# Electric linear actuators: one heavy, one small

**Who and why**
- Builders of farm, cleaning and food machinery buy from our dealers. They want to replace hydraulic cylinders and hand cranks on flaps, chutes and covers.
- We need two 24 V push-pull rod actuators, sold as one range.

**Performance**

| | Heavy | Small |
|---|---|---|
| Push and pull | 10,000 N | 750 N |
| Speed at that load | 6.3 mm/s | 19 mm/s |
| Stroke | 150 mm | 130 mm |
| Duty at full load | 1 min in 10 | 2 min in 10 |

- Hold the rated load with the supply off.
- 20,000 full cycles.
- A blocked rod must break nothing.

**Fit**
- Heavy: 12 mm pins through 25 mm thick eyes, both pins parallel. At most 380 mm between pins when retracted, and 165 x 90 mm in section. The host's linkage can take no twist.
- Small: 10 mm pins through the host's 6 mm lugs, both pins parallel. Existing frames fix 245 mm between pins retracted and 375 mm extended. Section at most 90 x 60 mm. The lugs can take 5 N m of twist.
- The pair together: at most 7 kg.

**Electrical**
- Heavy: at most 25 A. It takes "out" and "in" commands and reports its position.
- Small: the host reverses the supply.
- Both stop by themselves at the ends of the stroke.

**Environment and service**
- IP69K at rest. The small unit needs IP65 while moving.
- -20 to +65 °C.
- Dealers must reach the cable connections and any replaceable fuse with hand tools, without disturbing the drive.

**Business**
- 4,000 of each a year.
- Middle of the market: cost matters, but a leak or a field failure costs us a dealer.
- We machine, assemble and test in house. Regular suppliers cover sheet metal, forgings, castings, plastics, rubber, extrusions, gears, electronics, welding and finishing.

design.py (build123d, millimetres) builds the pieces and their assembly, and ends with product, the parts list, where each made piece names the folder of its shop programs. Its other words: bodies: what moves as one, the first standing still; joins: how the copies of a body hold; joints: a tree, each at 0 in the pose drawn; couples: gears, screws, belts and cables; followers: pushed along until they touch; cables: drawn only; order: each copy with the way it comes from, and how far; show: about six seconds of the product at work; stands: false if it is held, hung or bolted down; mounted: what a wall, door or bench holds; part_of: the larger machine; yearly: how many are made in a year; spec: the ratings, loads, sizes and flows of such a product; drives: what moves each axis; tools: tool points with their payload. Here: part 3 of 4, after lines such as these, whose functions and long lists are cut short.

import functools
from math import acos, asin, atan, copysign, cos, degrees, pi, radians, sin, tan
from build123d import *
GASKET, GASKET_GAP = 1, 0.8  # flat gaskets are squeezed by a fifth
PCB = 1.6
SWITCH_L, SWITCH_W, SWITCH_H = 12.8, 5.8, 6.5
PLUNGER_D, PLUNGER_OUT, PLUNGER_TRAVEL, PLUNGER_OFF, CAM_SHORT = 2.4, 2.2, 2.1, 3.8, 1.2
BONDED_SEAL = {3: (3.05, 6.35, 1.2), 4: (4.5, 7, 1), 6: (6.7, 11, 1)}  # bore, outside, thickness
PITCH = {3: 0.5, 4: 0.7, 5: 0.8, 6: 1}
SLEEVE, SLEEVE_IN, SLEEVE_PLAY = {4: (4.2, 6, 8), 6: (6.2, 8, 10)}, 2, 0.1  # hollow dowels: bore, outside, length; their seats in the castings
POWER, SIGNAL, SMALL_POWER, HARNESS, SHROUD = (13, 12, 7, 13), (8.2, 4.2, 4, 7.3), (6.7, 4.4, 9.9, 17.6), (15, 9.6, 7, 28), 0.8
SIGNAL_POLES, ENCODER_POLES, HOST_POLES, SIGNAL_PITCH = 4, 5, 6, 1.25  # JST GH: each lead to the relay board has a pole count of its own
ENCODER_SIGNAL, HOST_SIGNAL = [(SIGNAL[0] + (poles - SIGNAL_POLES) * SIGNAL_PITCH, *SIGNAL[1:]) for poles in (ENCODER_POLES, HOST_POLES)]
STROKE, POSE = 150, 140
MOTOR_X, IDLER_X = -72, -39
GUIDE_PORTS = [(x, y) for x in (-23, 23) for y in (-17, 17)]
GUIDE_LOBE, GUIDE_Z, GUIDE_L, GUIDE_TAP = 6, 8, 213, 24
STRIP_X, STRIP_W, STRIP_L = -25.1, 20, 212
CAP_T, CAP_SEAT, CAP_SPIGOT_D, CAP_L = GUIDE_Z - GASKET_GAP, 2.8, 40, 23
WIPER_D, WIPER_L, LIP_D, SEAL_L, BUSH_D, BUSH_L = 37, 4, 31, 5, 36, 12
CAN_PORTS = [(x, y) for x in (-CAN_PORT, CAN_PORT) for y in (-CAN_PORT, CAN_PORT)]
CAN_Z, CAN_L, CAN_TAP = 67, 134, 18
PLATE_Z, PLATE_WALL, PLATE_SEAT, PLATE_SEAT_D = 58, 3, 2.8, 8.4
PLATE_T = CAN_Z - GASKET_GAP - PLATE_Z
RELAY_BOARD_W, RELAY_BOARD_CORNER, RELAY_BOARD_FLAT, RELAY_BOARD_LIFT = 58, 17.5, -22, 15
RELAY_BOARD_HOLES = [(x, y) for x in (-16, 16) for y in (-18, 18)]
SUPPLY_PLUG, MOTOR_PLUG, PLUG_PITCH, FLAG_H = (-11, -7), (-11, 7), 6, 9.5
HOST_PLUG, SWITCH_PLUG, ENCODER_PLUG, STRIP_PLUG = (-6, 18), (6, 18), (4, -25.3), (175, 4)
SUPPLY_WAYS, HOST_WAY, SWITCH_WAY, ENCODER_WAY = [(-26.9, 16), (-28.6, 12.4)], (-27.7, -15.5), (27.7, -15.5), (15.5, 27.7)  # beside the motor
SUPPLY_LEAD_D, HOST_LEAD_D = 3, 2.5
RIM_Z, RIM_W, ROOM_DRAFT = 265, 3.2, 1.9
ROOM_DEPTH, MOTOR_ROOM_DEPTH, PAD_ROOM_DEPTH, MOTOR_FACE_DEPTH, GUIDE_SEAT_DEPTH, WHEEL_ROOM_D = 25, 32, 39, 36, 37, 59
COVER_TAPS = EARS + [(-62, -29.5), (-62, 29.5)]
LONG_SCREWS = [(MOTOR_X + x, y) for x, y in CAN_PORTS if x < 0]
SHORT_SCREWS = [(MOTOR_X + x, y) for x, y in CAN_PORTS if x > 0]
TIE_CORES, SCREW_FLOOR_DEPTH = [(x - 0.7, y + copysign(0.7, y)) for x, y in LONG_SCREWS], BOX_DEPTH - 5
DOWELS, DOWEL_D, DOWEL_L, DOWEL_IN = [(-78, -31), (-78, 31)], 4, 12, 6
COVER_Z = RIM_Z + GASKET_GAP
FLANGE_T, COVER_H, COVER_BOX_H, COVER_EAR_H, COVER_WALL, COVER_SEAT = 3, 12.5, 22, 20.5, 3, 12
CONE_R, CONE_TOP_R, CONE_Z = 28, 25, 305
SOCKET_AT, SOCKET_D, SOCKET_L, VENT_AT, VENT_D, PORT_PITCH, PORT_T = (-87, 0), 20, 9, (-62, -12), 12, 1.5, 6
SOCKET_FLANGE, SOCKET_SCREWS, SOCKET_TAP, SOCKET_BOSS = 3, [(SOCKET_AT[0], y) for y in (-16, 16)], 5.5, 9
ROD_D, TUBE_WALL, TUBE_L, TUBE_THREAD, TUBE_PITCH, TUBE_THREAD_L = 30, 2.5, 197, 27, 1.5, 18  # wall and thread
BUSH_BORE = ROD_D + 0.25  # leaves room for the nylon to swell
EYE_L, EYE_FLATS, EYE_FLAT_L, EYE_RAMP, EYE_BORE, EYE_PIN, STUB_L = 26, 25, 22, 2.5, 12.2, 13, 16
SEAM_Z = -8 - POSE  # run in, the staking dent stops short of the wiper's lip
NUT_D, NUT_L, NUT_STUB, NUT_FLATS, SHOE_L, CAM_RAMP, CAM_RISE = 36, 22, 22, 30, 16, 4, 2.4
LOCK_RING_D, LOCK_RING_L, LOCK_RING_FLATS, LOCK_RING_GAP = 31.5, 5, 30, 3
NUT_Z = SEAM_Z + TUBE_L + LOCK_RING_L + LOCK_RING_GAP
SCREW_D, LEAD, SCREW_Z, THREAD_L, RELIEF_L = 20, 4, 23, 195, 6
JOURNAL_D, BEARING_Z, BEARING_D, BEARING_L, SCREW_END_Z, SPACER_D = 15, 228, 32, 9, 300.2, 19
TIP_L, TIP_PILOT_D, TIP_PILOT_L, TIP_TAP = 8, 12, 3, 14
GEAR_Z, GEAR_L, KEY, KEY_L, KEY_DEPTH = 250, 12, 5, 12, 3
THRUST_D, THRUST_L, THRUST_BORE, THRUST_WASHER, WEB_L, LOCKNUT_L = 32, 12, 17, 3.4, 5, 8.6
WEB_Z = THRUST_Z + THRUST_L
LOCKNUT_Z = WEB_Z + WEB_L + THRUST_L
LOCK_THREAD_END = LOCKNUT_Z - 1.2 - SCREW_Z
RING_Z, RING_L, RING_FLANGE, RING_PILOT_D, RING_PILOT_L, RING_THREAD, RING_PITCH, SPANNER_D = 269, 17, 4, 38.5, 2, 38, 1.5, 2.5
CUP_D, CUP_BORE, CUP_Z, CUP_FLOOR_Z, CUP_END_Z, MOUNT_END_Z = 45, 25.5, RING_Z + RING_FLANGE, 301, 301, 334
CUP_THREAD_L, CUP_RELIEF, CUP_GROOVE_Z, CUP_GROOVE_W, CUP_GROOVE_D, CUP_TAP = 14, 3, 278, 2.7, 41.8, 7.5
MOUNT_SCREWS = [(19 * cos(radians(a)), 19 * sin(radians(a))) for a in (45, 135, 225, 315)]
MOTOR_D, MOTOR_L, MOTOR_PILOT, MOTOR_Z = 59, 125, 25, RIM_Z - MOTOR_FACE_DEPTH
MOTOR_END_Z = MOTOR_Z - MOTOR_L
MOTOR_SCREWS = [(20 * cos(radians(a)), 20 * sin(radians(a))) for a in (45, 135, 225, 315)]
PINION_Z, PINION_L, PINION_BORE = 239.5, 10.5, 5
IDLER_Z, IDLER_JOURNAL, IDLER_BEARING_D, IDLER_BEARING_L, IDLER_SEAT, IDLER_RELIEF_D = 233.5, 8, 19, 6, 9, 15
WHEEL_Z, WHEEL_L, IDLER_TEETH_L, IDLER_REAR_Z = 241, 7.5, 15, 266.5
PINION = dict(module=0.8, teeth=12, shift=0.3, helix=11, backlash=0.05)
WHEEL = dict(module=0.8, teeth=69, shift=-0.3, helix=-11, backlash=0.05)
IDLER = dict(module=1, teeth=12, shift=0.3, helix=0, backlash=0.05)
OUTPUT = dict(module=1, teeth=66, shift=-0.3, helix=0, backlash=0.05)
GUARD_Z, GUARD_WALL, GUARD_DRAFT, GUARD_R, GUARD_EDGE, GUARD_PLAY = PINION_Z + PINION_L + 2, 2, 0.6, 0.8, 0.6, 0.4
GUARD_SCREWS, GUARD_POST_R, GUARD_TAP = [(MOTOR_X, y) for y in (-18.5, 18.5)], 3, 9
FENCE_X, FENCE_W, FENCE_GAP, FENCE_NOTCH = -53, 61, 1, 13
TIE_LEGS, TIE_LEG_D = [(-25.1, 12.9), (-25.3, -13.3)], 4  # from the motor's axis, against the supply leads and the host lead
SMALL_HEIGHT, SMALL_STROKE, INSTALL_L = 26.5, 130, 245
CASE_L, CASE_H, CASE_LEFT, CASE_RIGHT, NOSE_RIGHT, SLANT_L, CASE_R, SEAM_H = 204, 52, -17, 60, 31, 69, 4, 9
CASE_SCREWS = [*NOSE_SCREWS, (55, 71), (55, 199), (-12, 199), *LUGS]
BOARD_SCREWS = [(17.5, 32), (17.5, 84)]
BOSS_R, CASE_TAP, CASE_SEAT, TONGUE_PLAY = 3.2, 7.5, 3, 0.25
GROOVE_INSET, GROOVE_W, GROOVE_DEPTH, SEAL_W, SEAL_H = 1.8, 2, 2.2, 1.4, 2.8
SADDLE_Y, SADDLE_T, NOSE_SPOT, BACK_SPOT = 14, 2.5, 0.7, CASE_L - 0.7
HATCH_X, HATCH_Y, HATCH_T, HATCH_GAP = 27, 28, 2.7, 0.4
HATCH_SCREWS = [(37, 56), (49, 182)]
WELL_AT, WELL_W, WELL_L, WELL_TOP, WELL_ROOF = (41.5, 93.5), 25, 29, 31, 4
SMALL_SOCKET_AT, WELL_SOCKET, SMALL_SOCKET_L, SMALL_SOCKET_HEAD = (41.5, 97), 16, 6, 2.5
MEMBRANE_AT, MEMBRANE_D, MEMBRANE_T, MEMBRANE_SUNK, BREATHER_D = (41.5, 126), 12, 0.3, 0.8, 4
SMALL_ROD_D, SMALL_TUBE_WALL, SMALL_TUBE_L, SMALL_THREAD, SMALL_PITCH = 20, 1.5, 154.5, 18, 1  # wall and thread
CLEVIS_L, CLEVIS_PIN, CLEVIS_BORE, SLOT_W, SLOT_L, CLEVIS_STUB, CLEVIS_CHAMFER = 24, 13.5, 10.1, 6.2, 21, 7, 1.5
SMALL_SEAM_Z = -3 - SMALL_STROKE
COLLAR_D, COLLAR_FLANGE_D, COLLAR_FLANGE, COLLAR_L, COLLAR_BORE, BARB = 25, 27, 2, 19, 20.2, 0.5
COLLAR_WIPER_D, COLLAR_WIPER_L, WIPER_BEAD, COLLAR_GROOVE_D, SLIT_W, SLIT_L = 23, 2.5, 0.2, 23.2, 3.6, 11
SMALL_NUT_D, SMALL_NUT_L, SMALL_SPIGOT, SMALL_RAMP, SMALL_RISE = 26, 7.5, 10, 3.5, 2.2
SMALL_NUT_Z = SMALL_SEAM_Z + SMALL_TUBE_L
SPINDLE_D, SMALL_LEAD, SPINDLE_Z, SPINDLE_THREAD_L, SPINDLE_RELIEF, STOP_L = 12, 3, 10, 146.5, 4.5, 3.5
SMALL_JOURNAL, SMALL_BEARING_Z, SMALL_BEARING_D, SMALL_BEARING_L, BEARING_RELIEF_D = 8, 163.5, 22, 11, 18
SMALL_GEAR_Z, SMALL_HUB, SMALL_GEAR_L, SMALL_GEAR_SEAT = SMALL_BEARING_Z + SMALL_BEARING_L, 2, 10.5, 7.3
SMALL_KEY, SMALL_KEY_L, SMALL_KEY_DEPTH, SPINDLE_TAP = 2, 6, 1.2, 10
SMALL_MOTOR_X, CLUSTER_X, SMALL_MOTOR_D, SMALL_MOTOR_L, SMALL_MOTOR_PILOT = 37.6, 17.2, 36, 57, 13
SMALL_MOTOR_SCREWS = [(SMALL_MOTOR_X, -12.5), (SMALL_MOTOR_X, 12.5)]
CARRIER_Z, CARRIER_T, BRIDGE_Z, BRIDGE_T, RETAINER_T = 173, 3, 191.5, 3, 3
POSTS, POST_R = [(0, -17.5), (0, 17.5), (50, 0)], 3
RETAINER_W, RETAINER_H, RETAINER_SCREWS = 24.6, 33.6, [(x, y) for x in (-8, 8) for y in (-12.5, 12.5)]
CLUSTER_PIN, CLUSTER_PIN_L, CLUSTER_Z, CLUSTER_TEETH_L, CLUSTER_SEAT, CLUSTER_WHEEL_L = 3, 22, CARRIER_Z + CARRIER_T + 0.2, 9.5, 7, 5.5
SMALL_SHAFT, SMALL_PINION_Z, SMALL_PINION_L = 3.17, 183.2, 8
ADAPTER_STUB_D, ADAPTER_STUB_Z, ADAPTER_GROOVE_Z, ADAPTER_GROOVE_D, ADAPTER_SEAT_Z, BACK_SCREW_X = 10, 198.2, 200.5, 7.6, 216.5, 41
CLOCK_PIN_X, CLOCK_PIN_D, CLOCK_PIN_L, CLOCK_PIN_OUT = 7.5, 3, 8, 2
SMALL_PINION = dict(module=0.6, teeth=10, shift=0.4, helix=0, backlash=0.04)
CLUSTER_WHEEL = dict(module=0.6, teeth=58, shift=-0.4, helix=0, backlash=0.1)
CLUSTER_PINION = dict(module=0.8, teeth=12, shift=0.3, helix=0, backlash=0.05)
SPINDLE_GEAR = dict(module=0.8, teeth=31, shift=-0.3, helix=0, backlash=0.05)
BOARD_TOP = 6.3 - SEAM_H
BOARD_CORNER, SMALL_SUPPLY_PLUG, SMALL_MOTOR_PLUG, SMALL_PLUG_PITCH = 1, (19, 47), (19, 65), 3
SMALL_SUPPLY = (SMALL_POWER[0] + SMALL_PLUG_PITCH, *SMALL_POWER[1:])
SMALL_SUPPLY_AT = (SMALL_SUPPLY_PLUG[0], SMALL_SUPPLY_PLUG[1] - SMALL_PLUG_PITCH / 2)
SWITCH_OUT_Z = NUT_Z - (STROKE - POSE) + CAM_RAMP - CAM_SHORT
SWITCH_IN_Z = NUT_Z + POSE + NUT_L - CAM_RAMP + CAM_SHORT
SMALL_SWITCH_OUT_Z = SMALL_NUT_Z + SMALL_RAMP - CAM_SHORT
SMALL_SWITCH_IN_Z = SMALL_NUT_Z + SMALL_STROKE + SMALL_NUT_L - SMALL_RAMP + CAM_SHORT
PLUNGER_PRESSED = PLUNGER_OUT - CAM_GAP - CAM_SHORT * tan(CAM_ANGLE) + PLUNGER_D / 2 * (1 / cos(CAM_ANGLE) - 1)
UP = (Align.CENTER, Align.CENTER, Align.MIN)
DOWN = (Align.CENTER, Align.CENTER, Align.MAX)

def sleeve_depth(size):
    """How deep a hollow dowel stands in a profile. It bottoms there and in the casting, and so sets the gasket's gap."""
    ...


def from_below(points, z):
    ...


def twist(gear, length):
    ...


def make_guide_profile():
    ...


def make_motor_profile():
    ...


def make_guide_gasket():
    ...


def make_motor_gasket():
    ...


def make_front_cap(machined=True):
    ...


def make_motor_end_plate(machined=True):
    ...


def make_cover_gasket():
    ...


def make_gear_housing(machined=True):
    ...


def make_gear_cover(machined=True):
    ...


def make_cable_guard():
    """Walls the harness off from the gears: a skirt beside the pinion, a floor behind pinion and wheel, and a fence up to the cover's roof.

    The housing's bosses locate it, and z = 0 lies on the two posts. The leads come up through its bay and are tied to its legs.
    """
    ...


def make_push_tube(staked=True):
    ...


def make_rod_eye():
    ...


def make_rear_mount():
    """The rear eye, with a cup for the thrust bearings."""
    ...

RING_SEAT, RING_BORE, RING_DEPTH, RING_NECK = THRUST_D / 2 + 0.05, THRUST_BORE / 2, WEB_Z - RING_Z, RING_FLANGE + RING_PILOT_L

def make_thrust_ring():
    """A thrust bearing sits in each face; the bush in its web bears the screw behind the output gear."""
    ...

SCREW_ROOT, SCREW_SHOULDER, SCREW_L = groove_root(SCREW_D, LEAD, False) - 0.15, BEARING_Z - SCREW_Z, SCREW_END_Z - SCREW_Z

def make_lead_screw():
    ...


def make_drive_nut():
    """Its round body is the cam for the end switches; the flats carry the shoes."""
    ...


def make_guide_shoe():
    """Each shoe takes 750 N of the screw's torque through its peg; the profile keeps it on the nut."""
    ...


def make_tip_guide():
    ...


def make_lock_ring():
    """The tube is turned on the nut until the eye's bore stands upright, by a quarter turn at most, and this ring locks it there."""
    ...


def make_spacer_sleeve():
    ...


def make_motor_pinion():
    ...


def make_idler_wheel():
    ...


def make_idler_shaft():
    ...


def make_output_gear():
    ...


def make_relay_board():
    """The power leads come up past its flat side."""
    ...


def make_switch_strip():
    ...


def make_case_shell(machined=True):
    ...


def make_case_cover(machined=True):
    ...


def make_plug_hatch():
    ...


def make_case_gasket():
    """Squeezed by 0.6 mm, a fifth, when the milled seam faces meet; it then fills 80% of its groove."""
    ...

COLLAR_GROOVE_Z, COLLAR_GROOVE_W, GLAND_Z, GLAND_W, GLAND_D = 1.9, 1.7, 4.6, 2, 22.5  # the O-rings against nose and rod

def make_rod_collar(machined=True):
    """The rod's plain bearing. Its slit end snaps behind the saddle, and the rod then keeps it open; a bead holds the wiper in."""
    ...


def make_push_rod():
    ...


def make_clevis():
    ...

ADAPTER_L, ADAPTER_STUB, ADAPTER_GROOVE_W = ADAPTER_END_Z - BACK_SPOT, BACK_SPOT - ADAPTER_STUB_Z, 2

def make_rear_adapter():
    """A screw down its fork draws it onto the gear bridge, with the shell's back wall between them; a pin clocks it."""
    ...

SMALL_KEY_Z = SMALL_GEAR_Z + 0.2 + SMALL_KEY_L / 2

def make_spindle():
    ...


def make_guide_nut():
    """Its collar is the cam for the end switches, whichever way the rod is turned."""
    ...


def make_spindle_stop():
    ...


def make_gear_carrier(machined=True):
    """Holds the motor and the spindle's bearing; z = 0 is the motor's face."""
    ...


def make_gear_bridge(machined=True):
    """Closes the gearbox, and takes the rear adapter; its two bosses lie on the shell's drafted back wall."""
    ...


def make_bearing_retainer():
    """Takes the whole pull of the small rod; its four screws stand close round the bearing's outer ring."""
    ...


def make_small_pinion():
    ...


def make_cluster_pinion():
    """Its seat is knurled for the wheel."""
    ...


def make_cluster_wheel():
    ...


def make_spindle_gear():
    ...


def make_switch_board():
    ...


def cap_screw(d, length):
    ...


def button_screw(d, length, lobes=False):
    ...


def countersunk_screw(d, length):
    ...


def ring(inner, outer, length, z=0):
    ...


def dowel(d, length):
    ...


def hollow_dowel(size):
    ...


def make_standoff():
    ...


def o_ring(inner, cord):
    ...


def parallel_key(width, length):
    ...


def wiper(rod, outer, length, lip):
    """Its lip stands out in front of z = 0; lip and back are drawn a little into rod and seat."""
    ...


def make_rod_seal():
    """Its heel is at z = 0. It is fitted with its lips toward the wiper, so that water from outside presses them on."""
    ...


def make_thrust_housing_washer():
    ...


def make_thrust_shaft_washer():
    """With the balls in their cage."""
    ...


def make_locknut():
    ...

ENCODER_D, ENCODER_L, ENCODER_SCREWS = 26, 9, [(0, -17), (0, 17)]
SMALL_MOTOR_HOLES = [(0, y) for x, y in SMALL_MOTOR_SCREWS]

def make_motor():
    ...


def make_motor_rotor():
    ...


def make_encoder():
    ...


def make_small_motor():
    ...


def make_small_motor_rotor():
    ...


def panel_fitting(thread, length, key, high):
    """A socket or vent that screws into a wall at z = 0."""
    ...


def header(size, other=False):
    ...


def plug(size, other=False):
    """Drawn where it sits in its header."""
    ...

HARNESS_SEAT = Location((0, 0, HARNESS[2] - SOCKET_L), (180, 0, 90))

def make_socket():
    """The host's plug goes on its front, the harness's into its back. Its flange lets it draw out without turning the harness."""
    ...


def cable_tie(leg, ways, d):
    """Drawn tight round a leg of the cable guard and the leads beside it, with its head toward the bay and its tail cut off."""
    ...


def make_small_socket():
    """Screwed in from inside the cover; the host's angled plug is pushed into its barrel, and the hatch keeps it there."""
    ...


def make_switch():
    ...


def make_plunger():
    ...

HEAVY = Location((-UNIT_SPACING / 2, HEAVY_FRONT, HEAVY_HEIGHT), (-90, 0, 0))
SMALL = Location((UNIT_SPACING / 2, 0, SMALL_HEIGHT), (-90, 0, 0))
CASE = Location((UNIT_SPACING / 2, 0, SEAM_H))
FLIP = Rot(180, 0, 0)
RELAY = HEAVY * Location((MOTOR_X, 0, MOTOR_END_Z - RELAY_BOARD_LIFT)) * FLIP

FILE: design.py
SOCKET = HEAVY * Location((*SOCKET_AT, COVER_Z + COVER_BOX_H))
STRIP_Z = GUIDE_Z + (GUIDE_L - STRIP_L) / 2
STRIP = HEAVY * Plane((STRIP_X - PCB, 0, STRIP_Z), x_dir=(0, 0, 1), z_dir=(1, 0, 0)).location
SWITCHES = [STRIP * Pos(SWITCH_OUT_Z - STRIP_Z, 0, PCB), STRIP * Pos(SWITCH_IN_Z - STRIP_Z, 0, PCB) * Rot(0, 0, 180),
            CASE * Pos(0, SMALL_SWITCH_OUT_Z, BOARD_TOP) * Rot(0, 0, 90), CASE * Pos(0, SMALL_SWITCH_IN_Z, BOARD_TOP) * Rot(0, 0, -90)]
POWER_PLUGS = [RELAY * Location((*place, PCB), (0, 0, 90)) for place in (SUPPLY_PLUG, MOTOR_PLUG)]
HOST_HEADER, ENCODER_HEADER, SWITCH_HEADER = [RELAY * Pos(*place, PCB) for place in (HOST_PLUG, ENCODER_PLUG, SWITCH_PLUG)]


def lying(place, size, top):
    """A side-entry header on a board's top, with its mouth toward +X."""
    return Plane((place[0] - size[2] / 2, place[1], top + size[1] / 2), x_dir=(0, 1, 0), z_dir=(1, 0, 0)).location


STRIP_LEAD_END = STRIP * lying(STRIP_PLUG, SIGNAL, PCB)
SMALL_SUPPLY_HEADER = CASE * lying(SMALL_SUPPLY_AT, SMALL_SUPPLY, BOARD_TOP)
SMALL_MOTOR_HEADER = CASE * lying(SMALL_MOTOR_PLUG, SMALL_POWER, BOARD_TOP)
PRESSED = [0, 0, PLUNGER_PRESSED, 0]
SQUEEZE = (GASKET - GASKET_GAP) / 2


def heavy(z, x=0, y=0, turn=0):
    return HEAVY * Location((x, y, z), (0, 0, turn))


def small(z, x=0, y=0, turn=0):
    return SMALL * Location((x, y, z), (0, 0, turn))


def point(place):
    return [round(v, 3) for v in place.position]


if __name__ == "__main__":
    guide_gasket, motor_gasket, shoe, switch, plunger = make_guide_gasket(), make_motor_gasket(), make_guide_shoe(), make_switch(), make_plunger()
    housing_washer, shaft_washer = make_thrust_housing_washer(), make_thrust_shaft_washer()
    idler_inner, idler_outer = ring(IDLER_JOURNAL, 11.5, IDLER_BEARING_L), ring(12, IDLER_BEARING_D, IDLER_BEARING_L)
    cap_screw, button_screw, countersunk_screw, hollow_dowel, header, plug = map(functools.cache, (cap_screw, button_screw, countersunk_screw, hollow_dowel, header, plug))
    standoff, seated = make_standoff(), COVER_Z + COVER_SEAT
    wheel_turn = twist(WHEEL, WHEEL_Z - PINION_Z)
    assembly = Compound(children=[
        heavy(RIM_Z) * make_gear_housing(),  # Gear housing-1
        heavy(COVER_Z) * make_gear_cover(),  # Gear cover-1
        heavy(GUIDE_Z) * make_guide_profile(),  # Guide profile-1
        heavy(CAN_Z, MOTOR_X) * make_motor_profile(),  # Motor profile-1
        heavy(0) * make_front_cap(),  # Front cap-1
        heavy(PLATE_Z, MOTOR_X) * make_motor_end_plate(),  # Motor end plate-1
        *[heavy(z - SQUEEZE) * guide_gasket for z in (CAP_T, GUIDE_Z + GUIDE_L)],  # Guide gasket
        *[heavy(z - SQUEEZE, MOTOR_X) * motor_gasket for z in (PLATE_Z + PLATE_T, CAN_Z + CAN_L)],  # Motor gasket
        heavy(RIM_Z - SQUEEZE) * make_cover_gasket(),  # Cover gasket-1
        heavy(0) * wiper(ROD_D, WIPER_D, WIPER_L, 2.5),  # Wiper-1
        heavy(WIPER_L + SEAL_L) * FLIP * make_rod_seal(),  # Rod seal-1
        heavy(WIPER_L + SEAL_L) * ring(BUSH_BORE, BUSH_D + 0.04, BUSH_L),  # Rod bush-1
        heavy(SEAM_Z) * make_push_tube(),  # Push tube-1
        heavy(SEAM_Z) * make_rod_eye(),  # Rod eye-1
        heavy(NUT_Z) * make_drive_nut(),  # Drive nut-1
        heavy(SEAM_Z + TUBE_L) * make_lock_ring(),  # Lock ring-1
        *[heavy(NUT_Z + NUT_L / 2, 0, s * NUT_FLATS / 2) * Rot(-s * 90, 0, 0) * shoe for s in (-1, 1)],  # Guide shoe
        heavy(SCREW_Z) * make_lead_screw(),  # Lead screw-1
        heavy(SCREW_Z - TIP_L) * make_tip_guide(),  # Tip guide-1
        heavy(SCREW_Z - TIP_L) * FLIP * countersunk_screw(6, 16),  # Tip screw-1
        heavy(BEARING_Z) * ring(JOURNAL_D, 20.4, BEARING_L),  # Screw bearing inner-1
        heavy(BEARING_Z) * ring(21, BEARING_D, BEARING_L),  # Screw bearing outer-1
        heavy(BEARING_Z + BEARING_L) * make_spacer_sleeve(),  # Spacer sleeve-1
        heavy(GEAR_Z, JOURNAL_D / 2 - KEY_DEPTH) * Box(KEY, KEY, KEY_L, align=(Align.MIN, Align.CENTER, Align.MIN)),  # Key-1
        heavy(GEAR_Z) * make_output_gear(),  # Output gear-1
        *[place * housing_washer for place in (heavy(WEB_Z) * FLIP, heavy(WEB_Z + WEB_L))],  # Thrust housing washer
        *[place * shaft_washer for place in (heavy(WEB_Z) * FLIP, heavy(WEB_Z + WEB_L))],  # Thrust shaft washer
        heavy(RING_Z) * make_thrust_ring(),  # Thrust ring-1
        heavy(WEB_Z) * ring(JOURNAL_D + 0.05, THRUST_BORE + 0.04, WEB_L),  # Journal bush-1
        heavy(LOCKNUT_Z) * make_locknut(),  # Locknut-1
        heavy(CUP_Z) * make_rear_mount(),  # Rear mount-1
        heavy(CUP_GROOVE_Z + CUP_GROOVE_W / 2) * o_ring(41.5, 2),  # Mount seal-1
        heavy(IDLER_Z, IDLER_X, turn=180 / IDLER["teeth"]) * make_idler_shaft(),  # Idler shaft-1
        heavy(WHEEL_Z, IDLER_X, turn=wheel_turn) * make_idler_wheel(),  # Idler wheel-1
        *[heavy(z, IDLER_X) * idler_inner for z in (IDLER_Z, IDLER_REAR_Z)],  # Idler bearing inner
        *[heavy(z, IDLER_X) * idler_outer for z in (IDLER_Z, IDLER_REAR_Z)],  # Idler bearing outer
        heavy(MOTOR_Z, MOTOR_X) * make_motor(),  # Motor-1
        heavy(MOTOR_Z, MOTOR_X) * make_motor_rotor(),  # Motor rotor-1
        heavy(PINION_Z, MOTOR_X) * make_motor_pinion(),  # Motor pinion-1
        heavy(MOTOR_END_Z, MOTOR_X) * FLIP * make_encoder(),  # Encoder-1
        heavy(MOTOR_END_Z, MOTOR_X) * FLIP * ring(8, 14, 5, 1),  # Encoder magnet-1
        *[RELAY * Pos(x, y, -RELAY_BOARD_LIFT) * standoff for x, y in RELAY_BOARD_HOLES],  # Standoff
        RELAY * make_relay_board(),  # Relay board-1
        POWER_PLUGS[0] * header(POWER),  # Supply header-1
        POWER_PLUGS[0] * plug(POWER),  # Supply plug-1
        POWER_PLUGS[1] * header(POWER, True),  # Motor header-1
        POWER_PLUGS[1] * plug(POWER, True),  # Motor plug-1
        HOST_HEADER * header(HOST_SIGNAL),  # Host header-1
        HOST_HEADER * plug(HOST_SIGNAL),  # Host plug-1
        ENCODER_HEADER * header(ENCODER_SIGNAL),  # Encoder header-1
        ENCODER_HEADER * plug(ENCODER_SIGNAL),  # Encoder plug-1
        SWITCH_HEADER * header(SIGNAL),  # Signal header-1
        STRIP_LEAD_END * Box(*SIGNAL[:2], SIGNAL[3], align=UP),  # Strip lead end-1
        SWITCH_HEADER * plug(SIGNAL),  # Signal plug-1
        STRIP * make_switch_strip(),  # Switch strip-1
        SOCKET * make_socket(),  # Socket-1
        *[heavy(COVER_Z + COVER_BOX_H + SOCKET_FLANGE, x, y) * button_screw(3, 8) for x, y in SOCKET_SCREWS],  # Socket screw
        SOCKET * HARNESS_SEAT * plug(HARNESS),  # Harness plug-1
        heavy(GUARD_Z) * make_cable_guard(),  # Cable guard-1
        *[heavy(GUARD_Z + GUARD_WALL, x, y) * button_screw(3, 10) for x, y in GUARD_SCREWS],  # Guard screw
        heavy(GUARD_Z, MOTOR_X) * cable_tie(TIE_LEGS[0], SUPPLY_WAYS, SUPPLY_LEAD_D),  # Supply cable tie-1
        heavy(GUARD_Z, MOTOR_X) * cable_tie(TIE_LEGS[1], [HOST_WAY], HOST_LEAD_D),  # Host cable tie-1
        heavy(COVER_Z + COVER_BOX_H, *VENT_AT) * panel_fitting(VENT_D, PORT_T, 16, 5),  # Vent-1
        *[heavy(z, x, y) * hollow_dowel(6) for z in (CAP_T - SLEEVE_IN, GUIDE_Z + GUIDE_L - sleeve_depth(6)) for x, y in GUIDE_PORTS],  # Guide dowel
        *[heavy(z, MOTOR_X + x, y) * hollow_dowel(4) for z in (PLATE_Z + PLATE_T - SLEEVE_IN, CAN_Z + CAN_L - sleeve_depth(4)) for x, y in CAN_PORTS],  # Profile dowel
        *[heavy(RIM_Z - DOWEL_IN, x, y) * dowel(DOWEL_D, DOWEL_L) for x, y in DOWELS],  # Dowel
        *[heavy(CAP_SEAT, x, y) * FLIP * ring(*BONDED_SEAL[6]) for x, y in GUIDE_PORTS],  # Cap washer
        *[heavy(CAP_SEAT - BONDED_SEAL[6][2], x, y) * FLIP * button_screw(6, 25, lobes=True) for x, y in GUIDE_PORTS],  # Cap screw
        *[heavy(RIM_Z - GUIDE_SEAT_DEPTH, x, y) * cap_screw(6, 25) for x, y in GUIDE_PORTS],  # Guide screw
        *[heavy(PLATE_Z + PLATE_SEAT, MOTOR_X + x, y) * FLIP * ring(*BONDED_SEAL[4]) for x, y in CAN_PORTS],  # Plate washer
        *[heavy(PLATE_Z + PLATE_SEAT - BONDED_SEAL[4][2], MOTOR_X + x, y) * FLIP * button_screw(4, 20, lobes=True) for x, y in CAN_PORTS],  # Plate screw
        *[heavy(RIM_Z - SCREW_FLOOR_DEPTH, x, y) * cap_screw(4, 20) for x, y in SHORT_SCREWS],  # Profile screw
        *[heavy(seated, x, y) * cap_screw(4, 90) for x, y in LONG_SCREWS],  # Tie screw
        *[heavy(seated, x, y) * cap_screw(4, 25) for x, y in COVER_TAPS],  # Cover screw
        *[heavy(RIM_Z - MOTOR_ROOM_DEPTH, MOTOR_X + x, y) * cap_screw(5, 12) for x, y in MOTOR_SCREWS],  # Motor screw
        *[heavy(CONE_Z, x, y) * button_screw(4, 10) for x, y in MOUNT_SCREWS],  # Mount screw
        *[RELAY * Pos(x, y, PCB) * button_screw(3, 6) for x, y in RELAY_BOARD_HOLES],  # Board screw
        *[heavy(MOTOR_END_Z - 2, MOTOR_X + x, y) * FLIP * button_screw(3, 6) for x, y in ENCODER_SCREWS],  # Encoder screw
        *[place * switch for place in SWITCHES],  # End switch
        *[place * Pos(0, 0, -down) * plunger for place, down in zip(SWITCHES, PRESSED)],  # Plunger
        CASE * make_case_shell(),  # Case shell-1
        CASE * make_case_cover(),  # Case cover-1
        CASE * Pos(0, 0, HATCH_T - SEAM_H) * make_plug_hatch(),  # Plug hatch-1
        CASE * Pos(0, 0, (GROOVE_DEPTH - SEAL_H) / 2) * make_case_gasket(),  # Case gasket-1
        CASE * Pos(*MEMBRANE_AT, HATCH_T - SEAM_H + MEMBRANE_SUNK) * Cylinder(MEMBRANE_D / 2, MEMBRANE_T, align=DOWN),  # Vent membrane-1
        small(NOSE_SPOT) * make_rod_collar(),  # Rod collar-1
        small(NOSE_SPOT + COLLAR_GROOVE_Z + COLLAR_GROOVE_W / 2) * o_ring(23, 1.2),  # Collar seal-1
        small(NOSE_SPOT + GLAND_Z + GLAND_W / 2) * o_ring(19.5, 1.5),  # Small rod seal-1
        small(NOSE_SPOT - COLLAR_FLANGE) * wiper(SMALL_ROD_D, COLLAR_WIPER_D, COLLAR_WIPER_L, 1.2),  # Small wiper-1
        small(SMALL_SEAM_Z) * make_push_rod(),  # Push rod-1
        small(SMALL_SEAM_Z) * make_clevis(),  # Clevis-1
        small(SMALL_NUT_Z) * make_guide_nut(),  # Guide nut-1
        small(SPINDLE_Z) * make_spindle(),  # Spindle-1
        small(SPINDLE_Z - STOP_L) * make_spindle_stop(),  # Spindle stop-1
        small(SPINDLE_Z - STOP_L) * FLIP * countersunk_screw(4, 10),  # Stop screw-1
        small(SMALL_BEARING_Z) * ring(SMALL_JOURNAL, 13, SMALL_BEARING_L),  # Spindle bearing inner-1
        small(SMALL_BEARING_Z) * ring(13.06, SMALL_BEARING_D, SMALL_BEARING_L),  # Spindle bearing outer-1
        small(SMALL_BEARING_Z - RETAINER_T) * make_bearing_retainer(),  # Bearing retainer-1
        small(SMALL_KEY_Z, SMALL_JOURNAL / 2 - SMALL_KEY_DEPTH) * parallel_key(SMALL_KEY, SMALL_KEY_L),  # Small key-1
        small(SMALL_GEAR_Z) * make_spindle_gear(),  # Spindle gear-1
        small(SMALL_GEAR_Z + SMALL_GEAR_SEAT) * ring(4.3, 12, 1),  # Gear washer-1
        small(SMALL_GEAR_Z + SMALL_GEAR_SEAT + 1) * button_screw(4, 8),  # Gear screw-1
        small(CARRIER_Z) * make_gear_carrier(),  # Gear carrier-1
        small(BRIDGE_Z) * make_gear_bridge(),  # Gear bridge-1
        small(CARRIER_Z, CLUSTER_X) * dowel(CLUSTER_PIN, CLUSTER_PIN_L),  # Cluster pin-1
        small(CLUSTER_Z, CLUSTER_X, turn=180 / CLUSTER_PINION["teeth"]) * make_cluster_pinion(),  # Cluster pinion-1
        small(CLUSTER_Z + CLUSTER_TEETH_L, CLUSTER_X) * make_cluster_wheel(),  # Cluster wheel-1
        small(CARRIER_Z, SMALL_MOTOR_X) * make_small_motor(),  # Small motor-1
        small(CARRIER_Z, SMALL_MOTOR_X) * make_small_motor_rotor(),  # Small motor rotor-1
        small(SMALL_PINION_Z, SMALL_MOTOR_X, turn=180 / SMALL_PINION["teeth"]) * make_small_pinion(),  # Small pinion-1
        small(BACK_SPOT) * make_rear_adapter(),  # Rear adapter-1
        small(ADAPTER_GROOVE_Z + ADAPTER_GROOVE_W / 2) * o_ring(7.5, 1.5),  # Adapter seal-1
        small(BACK_SPOT - CLOCK_PIN_OUT, CLOCK_PIN_X) * dowel(CLOCK_PIN_D, CLOCK_PIN_L),  # Clocking pin-1
        small(ADAPTER_SEAT_Z) * ring(*BONDED_SEAL[4]),  # Adapter washer-1
        small(ADAPTER_SEAT_Z + BONDED_SEAL[4][2]) * cap_screw(4, 25),  # Adapter screw-1
        CASE * Pos(0, 0, BOARD_TOP - PCB) * make_switch_board(),  # Switch board-1
        SMALL_SUPPLY_HEADER * header(SMALL_SUPPLY),  # Small supply header-1
        SMALL_SUPPLY_HEADER * plug(SMALL_SUPPLY),  # Small supply plug-1
        SMALL_MOTOR_HEADER * header(SMALL_POWER),  # Small header-1
        SMALL_MOTOR_HEADER * plug(SMALL_POWER),  # Small plug-1
        CASE * Pos(*SMALL_SOCKET_AT, WELL_TOP) * make_small_socket(),  # Small socket-1
        *[small(CARRIER_Z + CARRIER_T, x, y) * button_screw(3, 6) for x, y in SMALL_MOTOR_SCREWS],  # Small motor screw
        *[small(SMALL_BEARING_Z - RETAINER_T, x, y) * FLIP * countersunk_screw(3, 10) for x, y in RETAINER_SCREWS],  # Retainer screw
        *[small(BRIDGE_Z + BRIDGE_T, x, y) * countersunk_screw(3, 10) for x, y in POSTS],  # Bridge screw
        small(BACK_SPOT, BACK_SCREW_X) * ring(*BONDED_SEAL[4]),  # Back washer-1
        small(BACK_SPOT + BONDED_SEAL[4][2], BACK_SCREW_X) * button_screw(4, 12),  # Back screw-1
        *[CASE * place * button_screw(3, 6) for place in from_below(BOARD_SCREWS, BOARD_TOP - PCB)],  # Switch board screw
        *[CASE * place * ring(*BONDED_SEAL[3]) for place in from_below(CASE_SCREWS, -CASE_SEAT)],  # Case washer
        *[CASE * place * button_screw(3, 10) for place in from_below(CASE_SCREWS, -CASE_SEAT - BONDED_SEAL[3][2])],  # Case screw
        *[CASE * place * countersunk_screw(3, 8) for place in from_below(HATCH_SCREWS, -SEAM_H)],  # Hatch screw
    ])


# ---------------------------------------------------------------- product
def made(name, material, finish, *threads, **more):
    return {name: {"folder": name.lower().replace(" ", "_"), "material": material, "finish": finish, **({"threads": list(threads)} if threads else {}), **more}}


def thread(male, d, pitch, z0, z1, x=0, y=0):
    return {"male": male, "d": d, "pitch": pitch, "from": [x, y, z0], "to": [x, y, z1]}


def copies(name, count):
    return [f"{name}-{k + 1}" for k in range(count)]


def put(names, way=None, travel=40, **more):
    return {"put": names.split(", ") if isinstance(names, str) else names, **({"from": way, "travel": travel} if way else {}), **more}


def washered(screw, washer, count, way):
    """Each screw takes its washer first, and the two go in as one."""
    steps = []
    for one, its in zip(copies(screw, count), copies(washer, count)):
        steps += [{"group": one.lower(), "steps": [put(one), put(its, [-v for v in way])]}, put("@" + one.lower(), way)]
    return steps


def wire(d, colour, unit, *corners):
    """A fixed cable over corners in a unit's own coordinates, each rounded to over three diameters."""
    spots = [(unit * Pos(*p)).position for p in corners]
    ways = [(b - a).normalized() for a, b in zip(spots, spots[1:])]
    through = [(spots[0], ways[0])]
    for corner, before, after in zip(spots[1:], ways, ways[1:]):
        reach = 3.1 * d * tan(radians(before.get_angle(after)) / 2)
        through += [(corner - before * reach, before), (corner + after * reach, after)]
    through.append((spots[-1], ways[-1]))
    return {"d": d, "finish": f"{colour} plastic", "through": [["frame", *([round(v, 3) for v in vector] for vector in pair)] for pair in through]}


def run(place, *stations):
    return [(*place, z) for z in stations]


def beside_motor(way):
    return MOTOR_X + way[0], way[1]


def into_flag(place, side):
    """A power lead's end: forward past the relay board's flat side, and into a flag plug."""
    y = side * PLUG_PITCH / 2 - place[1]
    return [(MOTOR_X + RELAY_BOARD_FLAT - 4, y, BOARD_Z + 3.6), (MOTOR_X + RELAY_BOARD_FLAT - 4, y, BOARD_Z - FLAG_H), (MOTOR_X + place[0] - POWER[1] / 2 + SHROUD, y, BOARD_Z - FLAG_H)]


def into_signal(way, place):
    """A signal lead's end: forward past the relay board's edge, and back down into its plug."""
    over = BOARD_Z - SIGNAL[3] - 8
    return [(*beside_motor(way), over), *run((MOTOR_X + place[0], -place[1]), over, BOARD_Z - SIGNAL[3])]


def service_loop(way, side, z):
    """From the harness plug round the room behind the cable guard, and down past its tie to a way beside the motor."""
    return [(SOCKET_AT[0] + HARNESS[1] / 2 - SHROUD, side * 2.5, z), (FENCE_X - 6, side * 2.5, z), (FENCE_X - 10, side * 24, z), (*beside_motor(way), z)]

def into_small_plug(place, side, x, z):
    """A lead's end in the small unit: across at height z, down at x, and into a plug on the switch board."""
    y, level = place[1] + side * SMALL_PLUG_PITCH / 2, BOARD_TOP + SMALL_POWER[1] / 2
    return [*run((x, y), z, level), (place[0] - SMALL_POWER[2] / 2 + SMALL_POWER[3], y, level)]


FRONT, REAR, ABOVE, BELOW, RIGHT, LEFT = [0, -1, 0], [0, 1, 0], [0, 0, 1], [0, 0, -1], [1, 0, 0], [-1, 0, 0]
BLACK, GREY, STAINLESS, DIE_CAST, GEAR_STEEL = "#1b1c1e paint", "#474a51 paint", "stainless steel", "aluminium A380", "case-hardening steel 16MnCr5"
BIG_MOTOR = "permanent-magnet DC motor 59 x 125, 24 V 250 W, 16 A, 0.8 N m at 3000 rpm, one minute in ten"
LITTLE_MOTOR = "brushed DC motor 36 x 57 with thermal cut-out, 24 V 45 W, 2.8 A, 0.075 N m at 5700 rpm"
MICROSWITCH = "long-stroke microswitch for cams, 12.8 x 5.8, changeover, trips at 0.8 of 2.1 mm, 4 A 30 V DC"
HALL_KIT = "two-channel Hall encoder kit, 5 to 24 V"
THRUST_BEARING = "thrust ball bearing 51202, 15 x 32 x 12"
ANGULAR_BEARING = "double-row angular contact ball bearing 30/8-2RS, 8 x 22 x 11"
RELAY_HEADERS = ["Supply header-1", "Motor header-1", "Host header-1", "Encoder header-1", "Signal header-1"]
SMALL_HEADERS, SMALL_PLUGS = ["Small supply header-1", "Small header-1"], ["Small supply plug-1", "Small plug-1"]
BOARD_Z, TRENCH_Z, LOOP_Z = MOTOR_END_Z - RELAY_BOARD_LIFT - PCB, RIM_Z - MOTOR_ROOM_DEPTH - 1, GUARD_Z + 10
STRIP_LEAD = (STRIP_X + SIGNAL[1] / 2, -STRIP_PLUG[1])
STRIP_LEAD_Z = STRIP_Z + STRIP_PLUG[0] - SIGNAL[2] / 2 + SIGNAL[3]
TAB_Y, SMALL_SOCKET_TOP, LEAD_X, DROP_X = CARRIER_Z - SMALL_MOTOR_L - 1.5, WELL_TOP + SMALL_SOCKET_HEAD, SMALL_MOTOR_X - 13, 37.5

product = {
    "name": "Electric rod actuators, 10,000 N and 750 N",
    "yearly": 4000,
    "part_of": "host machine, into which each actuator is pinned at both ends",
    "stands": False,
    "mounted": ["Rear mount-1", "Rear adapter-1"],
    "pieces": {
        **made("Gear housing", DIE_CAST, BLACK),
        **made("Gear cover", DIE_CAST, BLACK),
        **made("Cable guard", "PA6-GF30", "black plastic"),
        **made("Guide profile", "aluminium 6063-T6", "anodised aluminium"),
        **made("Motor profile", "aluminium 6063-T6", "anodised aluminium"),
        **made("Front cap", DIE_CAST, BLACK),
        **made("Motor end plate", DIE_CAST, BLACK),
        **made("Guide gasket", "rubber NBR", "black rubber"),
        **made("Motor gasket", "rubber NBR", "black rubber"),
        **made("Cover gasket", "rubber NBR", "black rubber"),
        **made("Push tube", "stainless steel 304", STAINLESS, thread(False, TUBE_THREAD, TUBE_PITCH, 0, TUBE_THREAD_L), thread(False, TUBE_THREAD, TUBE_PITCH, TUBE_L, TUBE_L - TUBE_THREAD_L), set=True),
        **made("Rod eye", "stainless steel 303", STAINLESS, thread(True, TUBE_THREAD, TUBE_PITCH, 1.5 * TUBE_PITCH, STUB_L)),
        **made("Drive nut", "phosphor bronze", "bronze", thread(True, TUBE_THREAD, TUBE_PITCH, -1.5 * TUBE_PITCH, -NUT_STUB)),
        **made("Lock ring", "free-cutting steel 11SMnPb30", "steel", thread(False, TUBE_THREAD, TUBE_PITCH, 0, LOCK_RING_L)),
        **made("Guide shoe", "PA6-GF30", "black plastic"),
        **made("Lead screw", "steel C45", "steel", thread(True, JOURNAL_D, 1, LOCK_THREAD_END, SCREW_L)),
        **made("Tip guide", "acetal (POM)", "white plastic"),
        **made("Spacer sleeve", "free-cutting steel 11SMnPb30", "steel"),
        **made("Output gear", GEAR_STEEL, "steel"),
        **made("Thrust ring", "steel C45", "steel", thread(True, RING_THREAD, RING_PITCH, RING_NECK + 1.5 * RING_PITCH, RING_L)),
        **made("Rear mount", "stainless steel 303", STAINLESS, thread(False, RING_THREAD, RING_PITCH, RING_PILOT_L + 0.5, CUP_THREAD_L)),
        **made("Idler shaft", GEAR_STEEL, "steel"),
        **made("Idler wheel", GEAR_STEEL, "steel"),
        **made("Motor pinion", GEAR_STEEL, "steel"),
        **made("Relay board", "FR4", "green plastic"),
        **made("Switch strip", "FR4", "green plastic"),
        **made("Case shell", DIE_CAST, GREY),
        **made("Case cover", DIE_CAST, GREY),
        **made("Plug hatch", "ASA", "#474a51 plastic"),
        **made("Case gasket", "silicone", "grey rubber"),
        **made("Rod collar", "acetal (POM)", "black plastic"),
        **made("Push rod", "stainless steel 304", STAINLESS, thread(False, SMALL_THREAD, SMALL_PITCH, 0, CLEVIS_STUB + 2), thread(False, SMALL_THREAD, SMALL_PITCH, SMALL_TUBE_L, SMALL_TUBE_L - SMALL_SPIGOT - 2)),
        **made("Clevis", "stainless steel 303", STAINLESS, thread(True, SMALL_THREAD, SMALL_PITCH, 1.5 * SMALL_PITCH, CLEVIS_STUB)),
        **made("Guide nut", "phosphor bronze", "bronze", thread(True, SMALL_THREAD, SMALL_PITCH, -1.5 * SMALL_PITCH, -SMALL_SPIGOT)),
        **made("Spindle", "steel C45", "steel"),
        **made("Spindle stop", "acetal (POM)", "white plastic"),
        **made("Bearing retainer", "structural steel S355", "zinc steel"),
        **made("Spindle gear", "steel C45", "steel"),
        **made("Gear carrier", DIE_CAST, "aluminium"),
        **made("Gear bridge", DIE_CAST, "aluminium"),
        **made("Cluster pinion", "brass C360", "brass"),
        **made("Cluster wheel", "PA6-GF30", "black plastic"),
        **made("Small pinion", "steel C45", "steel"),
        **made("Rear adapter", "stainless steel 303", STAINLESS),
        **made("Switch board", "FR4", "green plastic"),
        "Motor": {"bought": BIG_MOTOR, "finish": "zinc steel", "material": "steel", "grams": 950,
                  "threads": [thread(False, 5, 0.8, 0, -10, x, y) for x, y in MOTOR_SCREWS] + [thread(False, 3, 0.5, -MOTOR_L, 6 - MOTOR_L, x, y) for x, y in ENCODER_SCREWS + RELAY_BOARD_HOLES]},
        "Motor rotor": {"bought": BIG_MOTOR, "finish": "copper", "material": "steel", "grams": 550},
        "Encoder": {"bought": HALL_KIT, "finish": "black plastic", "material": "PA6-GF30", "grams": 7},
        "Encoder magnet": {"bought": HALL_KIT, "finish": "dark grey plastic", "material": "ferrite", "grams": 3},
        "Small motor": {"bought": LITTLE_MOTOR, "finish": "zinc steel", "material": "steel", "grams": 140, "threads": [thread(False, 3, 0.5, 0, -4, x, y) for x, y in SMALL_MOTOR_HOLES]},
        "Small motor rotor": {"bought": LITTLE_MOTOR, "finish": "copper", "material": "steel", "grams": 80},
        "End switch": {"bought": MICROSWITCH, "finish": "black plastic", "material": "PBT-GF30", "grams": 0.6},
        "Plunger": {"bought": MICROSWITCH, "finish": "red plastic", "material": "acetal (POM)", "grams": 0.05},
        "Socket": {"bought": "keyed flange socket for a 20 mm hole, 2 poles 30 A and 4 signal poles, pluggable at the back, IP69K", "finish": "black plastic", "material": "PA6-GF30", "grams": 22},
        "Vent": {"bought": "membrane vent M12x1.5, IP69K", "finish": "black plastic", "material": "PA6", "grams": 2, "threads": [thread(True, VENT_D, PORT_PITCH, 0, -PORT_T)]},
        "Small socket": {"bought": "keyed panel socket M16x1.5, 8 poles 7 A, with leads, IP69K", "finish": "black plastic", "material": "PA6-GF30", "grams": 9, "threads": [thread(True, WELL_SOCKET, PORT_PITCH, 0, -SMALL_SOCKET_L)]},
        "Vent membrane": {"bought": "self-adhesive vent membrane 12 x 0.3 on a polyester carrier, IP69K behind a shield", "finish": "white plastic", "material": "PET", "grams": 0.03},
        **{name: {"bought": kind, "finish": "white plastic", "material": "PA6", "grams": grams} for name, kind, grams in (
            ("Supply header", "2-pole tab header, 30 A, coding A", 2), ("Supply plug", "2-pole flag plug, 30 A, coding A", 3),
            ("Motor header", "2-pole tab header, 30 A, coding B", 2), ("Motor plug", "2-pole flag plug, 30 A, coding B", 3), ("Harness plug", "keyed angled plug, 2 poles 30 A and 4 signal poles", 5),
            ("Signal header", "JST GH header, 4 poles, top entry", 0.2), ("Strip lead end", "4-pole crimp housing, soldered to the board", 0.2), ("Signal plug", "JST GH plug, 4 poles", 0.1),
            ("Encoder header", f"JST GH header, {ENCODER_POLES} poles, top entry", 0.2), ("Encoder plug", f"JST GH plug, {ENCODER_POLES} poles", 0.1),
            ("Host header", f"JST GH header, {HOST_POLES} poles, top entry", 0.3), ("Host plug", f"JST GH plug, {HOST_POLES} poles", 0.1),
            ("Small supply header", "Micro-Fit header, 3 poles 8.5 A, surface mount, side entry", 0.7), ("Small supply plug", "Micro-Fit plug, 3 poles 8.5 A", 0.7),
            ("Small header", "Micro-Fit header, 2 poles 8.5 A, surface mount, side entry", 0.5), ("Small plug", "Micro-Fit plug, 2 poles 8.5 A", 0.5))},
        **{name: {"bought": "cable tie 2.5 x 100, heat-stabilised nylon, 80 N", "finish": "white plastic", "material": "PA6", "grams": 0.2} for name in ("Supply cable tie", "Host cable tie")},
        "Standoff": {"bought": "hexagon spacer M3 x 15, male and female", "finish": "brass", "material": "brass C360", "grams": 3,
                     "threads": [thread(True, 3, 0.5, 0, -5), thread(False, 3, 0.5, RELAY_BOARD_LIFT, RELAY_BOARD_LIFT - 7)]},
        **{name: {"bought": "hollow dowel {} x {} x {}".format(*SLEEVE[size]), "finish": "zinc steel", "material": "steel", "grams": grams} for name, size, grams in (("Guide dowel", 6, 1.6), ("Profile dowel", 4, 0.9))},
        "Journal bush": {"bought": "PTFE-lined steel bush 15 x 17 x 5", "finish": "steel", "material": "steel", "grams": 1.8},
        "Wiper": {"bought": "steel-cased polyurethane rod wiper 30 x 37 x 4", "finish": "black rubber", "material": "TPU", "grams": 2},
        "Rod seal": {"bought": "polyurethane U-cup rod seal 30 x 36 x 5", "finish": "black rubber", "material": "TPU", "grams": 2},
        "Rod bush": {"bought": f"polymer plain bush 30 x 36 x 12, bore {BUSH_BORE}", "finish": "dark grey plastic", "material": "PA6", "grams": 5},
        "Small wiper": {"bought": "polyurethane rod wiper 20 x 23 x 2.5", "finish": "black rubber", "material": "TPU", "grams": 0.4},
        "Screw bearing inner": {"bought": "BEARING 6002"},
        "Screw bearing outer": {"bought": "BEARING 6002"},
        "Idler bearing inner": {"bought": "BEARING 698"},
        "Idler bearing outer": {"bought": "BEARING 698"},
        "Spindle bearing inner": {"bought": ANGULAR_BEARING, "finish": "steel", "material": "bearing steel 100Cr6", "grams": 6},
        "Spindle bearing outer": {"bought": ANGULAR_BEARING, "finish": "steel", "material": "bearing steel 100Cr6", "grams": 14},
        "Thrust housing washer": {"bought": THRUST_BEARING, "finish": "steel", "material": "bearing steel 100Cr6", "grams": 15},
        "Thrust shaft washer": {"bought": THRUST_BEARING, "finish": "steel", "material": "bearing steel 100Cr6", "grams": 30},
        "Locknut": {"bought": "self-locking slotted shaft nut GUK M15x1", "finish": "zinc steel", "material": "steel", "grams": 13, "threads": [thread(False, JOURNAL_D, 1, 0, LOCKNUT_L)]},
        "Key": {"bought": "parallel key DIN 6885 B 5x5x12", "finish": "steel", "material": "steel C45", "grams": 2.4},
        "Small key": {"bought": "parallel key DIN 6885 A 2x2x6", "finish": "steel", "material": "steel C45", "grams": 0.2},
        "Gear washer": {"bought": "washer ISO 7093 4.3 x 12 x 1", "finish": "zinc steel", "material": "steel", "grams": 0.8},
        **{name: {"bought": "self-centring bonded seal washer, NBR lip, {} x {} x {}".format(*BONDED_SEAL[size]), "finish": STAINLESS, "material": "stainless steel 304", "grams": grams}
           for name, size, grams in (("Cap washer", 6, 0.4), ("Plate washer", 4, 0.15), ("Back washer", 4, 0.15), ("Adapter washer", 4, 0.15), ("Case washer", 3, 0.2))},
        "Mount seal": {"bought": "ORING 41.5x2"},
        "Collar seal": {"bought": "ORING 23x1.2"},
        "Small rod seal": {"bought": "ORING 19.5x1.5"},
        "Adapter seal": {"bought": "ORING 7.5x1.5"},
        "Dowel": {"bought": "ISO2338 4x12"},
        "Cluster pin": {"bought": "ISO2338 3x22"},
        "Clocking pin": {"bought": "ISO2338 3x8"},
        **{name: {"bought": f"six-lobe button head screw M{size}x{length}", "finish": STAINLESS, "material": "stainless steel 304", "grams": grams, "threads": [thread(True, size, PITCH[size], 0, -length)]}
           for name, size, length, grams in (("Cap screw", 6, 25, 5.7), ("Plate screw", 4, 20, 2))},
        **{name: {"bought": size, "finish": STAINLESS} for name, size in {
            "Tip screw": "ISO10642 M6x16", "Guide screw": "ISO4762 M6x25", "Profile screw": "ISO4762 M4x20",
            "Tie screw": "ISO4762 M4x90", "Cover screw": "ISO4762 M4x25", "Motor screw": "ISO4762 M5x12", "Mount screw": "ISO7380 M4x10", "Board screw": "ISO7380 M3x6",
            "Encoder screw": "ISO7380 M3x6", "Stop screw": "ISO10642 M4x10", "Gear screw": "ISO7380 M4x8", "Small motor screw": "ISO7380 M3x6", "Retainer screw": "ISO10642 M3x10",
            "Bridge screw": "ISO10642 M3x10", "Back screw": "ISO7380 M4x12", "Switch board screw": "ISO7380 M3x6", "Case screw": "ISO7380 M3x10", "Hatch screw": "ISO10642 M3x8",
            "Adapter screw": "ISO4762 M4x25", "Guard screw": "ISO7380 M3x10", "Socket screw": "ISO7380 M3x8"}.items()},
    },
    "bodies": {
        "frame": [],
        "heavy rod": ["Push tube-1", "Rod eye-1", "Drive nut-1", "Lock ring-1", *copies("Guide shoe", 2)],
        "lead screw": ["Lead screw-1", "Tip guide-1", "Tip screw-1", "Screw bearing inner-1", "Spacer sleeve-1", "Key-1", "Output gear-1", *copies("Thrust shaft washer", 2), "Locknut-1"],
        "idler": ["Idler shaft-1", "Idler wheel-1", *copies("Idler bearing inner", 2)],
        "heavy rotor": ["Motor rotor-1", "Motor pinion-1", "Encoder magnet-1"],
        "small rod": ["Push rod-1", "Clevis-1", "Guide nut-1"],
        "spindle": ["Spindle-1", "Spindle stop-1", "Stop screw-1", "Spindle bearing inner-1", "Small key-1", "Spindle gear-1", "Gear washer-1", "Gear screw-1"],
        "cluster": ["Cluster pinion-1", "Cluster wheel-1"],
        "small rotor": ["Small motor rotor-1", "Small pinion-1"],
        **{f"plunger {k + 1}": [f"Plunger-{k + 1}"] for k in range(4)},
    },
    "joins": [
        ["Wiper-1", "Front cap-1", "press"], ["Rod bush-1", "Front cap-1", "press"],
        ["Journal bush-1", "Thrust ring-1", "press"],
        *[[name, "Guide profile-1", "press"] for name in copies("Guide dowel", 8)], *[[name, "Motor profile-1", "press"] for name in copies("Profile dowel", 8)],
        *[[name, "Idler shaft-1", "press"] for name in copies("Idler bearing inner", 2)],
        ["Idler wheel-1", "Idler shaft-1", "press"], ["Motor pinion-1", "Motor rotor-1", "press"], ["Encoder magnet-1", "Motor rotor-1", "press"],
        *[[name, "Gear housing-1", "press"] for name in copies("Dowel", 2)],
        ["Supply cable tie-1", "Cable guard-1", "tie"], ["Host cable tie-1", "Cable guard-1", "tie"],
        *[[f"End switch-{k + 1}", "Switch strip-1" if k < 2 else "Switch board-1", "solder"] for k in range(4)],
        ["Rod collar-1", "Case shell-1", "snap"], ["Small wiper-1", "Rod collar-1", "press"],
        ["Cluster pin-1", "Gear carrier-1", "press"], ["Cluster wheel-1", "Cluster pinion-1", "press"], ["Small pinion-1", "Small motor rotor-1", "press"],
        ["Clocking pin-1", "Rear adapter-1", "press"], ["Vent membrane-1", "Case cover-1", "glue"],
        *[[name, "Relay board-1", "solder"] for name in RELAY_HEADERS],
        ["Strip lead end-1", "Switch strip-1", "solder"], *[[name, "Switch board-1", "solder"] for name in SMALL_HEADERS],
        *[[*pair, "press"] for pair in zip(["Supply plug-1", "Motor plug-1", "Host plug-1", "Encoder plug-1", "Signal plug-1"] + SMALL_PLUGS + ["Harness plug-1"],
                                           RELAY_HEADERS + SMALL_HEADERS + ["Socket-1"])],
        # Anaerobic adhesive locks the threads that turn or carry torque, and seals those in the steel tubes.
        *[[*pair, "glue"] for pair in (("Rod eye-1", "Push tube-1"), ("Drive nut-1", "Push tube-1"), ("Lock ring-1", "Drive nut-1"), ("Thrust ring-1", "Rear mount-1"), ("Tip screw-1", "Lead screw-1"),
                                       ("Clevis-1", "Push rod-1"), ("Guide nut-1", "Push rod-1"), ("Stop screw-1", "Spindle-1"), ("Gear screw-1", "Spindle-1"))],
    ],
    "joints": [
        {"name": "heavy rod", "type": "slide", "on": "frame", "moves": "heavy rod", "at": point(heavy(NUT_Z)), "axis": FRONT, "range": [-POSE, STROKE - POSE]},
        {"name": "small rod", "type": "slide", "on": "frame", "moves": "small rod", "at": point(small(SMALL_NUT_Z)), "axis": FRONT, "range": [-SMALL_STROKE, 0]},
        *[{"name": name, "type": "hinge", "on": "frame", "moves": name, "at": point(place), "axis": REAR} for name, place in (
            ("lead screw", heavy(BEARING_Z)), ("idler", heavy(IDLER_Z, IDLER_X)), ("heavy rotor", heavy(MOTOR_Z, MOTOR_X)),
            ("spindle", small(SMALL_BEARING_Z)), ("cluster", small(CLUSTER_Z, CLUSTER_X)), ("small rotor", small(CARRIER_Z, SMALL_MOTOR_X)))],
        *[{"name": f"plunger {k + 1}", "type": "slide", "on": "frame", "moves": f"plunger {k + 1}", "at": point(place * Pos(0, 0, SWITCH_H)), "axis": RIGHT if k < 2 else ABOVE, "range": [PRESSED[k] - PLUNGER_TRAVEL, PRESSED[k]]}
          for k, place in enumerate(SWITCHES)],
    ],
    "couples": [
        {"follows": "lead screw", "drive": "heavy rod", "ratio": 360 / LEAD, "between": ["Lead screw-1", "Drive nut-1"]},
        {"follows": "idler", "drive": "lead screw", "ratio": -OUTPUT["teeth"] / IDLER["teeth"], "between": ["Idler shaft-1", "Output gear-1"]},
        {"follows": "heavy rotor", "drive": "idler", "ratio": -WHEEL["teeth"] / PINION["teeth"], "between": ["Motor pinion-1", "Idler wheel-1"]},
        {"follows": "spindle", "drive": "small rod", "ratio": 360 / SMALL_LEAD, "between": ["Spindle-1", "Guide nut-1"]},
        {"follows": "cluster", "drive": "spindle", "ratio": -SPINDLE_GEAR["teeth"] / CLUSTER_PINION["teeth"], "between": ["Cluster pinion-1", "Spindle gear-1"]},
        {"follows": "small rotor", "drive": "cluster", "ratio": -CLUSTER_WHEEL["teeth"] / SMALL_PINION["teeth"], "between": ["Small pinion-1", "Cluster wheel-1"]},
    ],
    "followers": [{"joint": f"plunger {k + 1}", "between": [f"Plunger-{k + 1}", "Drive nut-1" if k < 2 else "Guide nut-1"], "toward": 1} for k in range(4)],
    # Heavy: 0.8 N m x 31.6 x 0.96 are 24.3 N m at the screw; 10,000 N ask 23 at a friction of 0.17. 3000 rpm give 6.3 mm/s.
    # The relay board limits the current, to 20 A at most: each unit is set to 12,000 N against a load cell.
    # Small: 0.075 N m x 15 x 0.92 at 35% on a lead of 3 gives 750 N, and 5700 rpm give 19 mm/s. The supply's 4 A give the peak;
    # on a stiffer supply bearing, retainer and gears bear the 2,250 N of a stall until the fuse or the motor's cut-out opens.
    "drives": [
        {"joint": "heavy rod", "by": ["Motor-1", "Motor rotor-1"], "rated": 10000, "peak": 12000, "speed": 6.3, "brake": False},
        {"joint": "small rod", "by": ["Small motor-1", "Small motor rotor-1"], "rated": 750, "peak": 1000, "speed": 19, "brake": False},
    ],
    "tools": [
        {"on": "Rod eye-1", "at": point(heavy(SEAM_Z - EYE_L + EYE_PIN)), "payload_kg": 1020},
        {"on": "Clevis-1", "at": point(small(SMALL_SEAM_Z - CLEVIS_L + CLEVIS_PIN)), "payload_kg": 76},
    ],
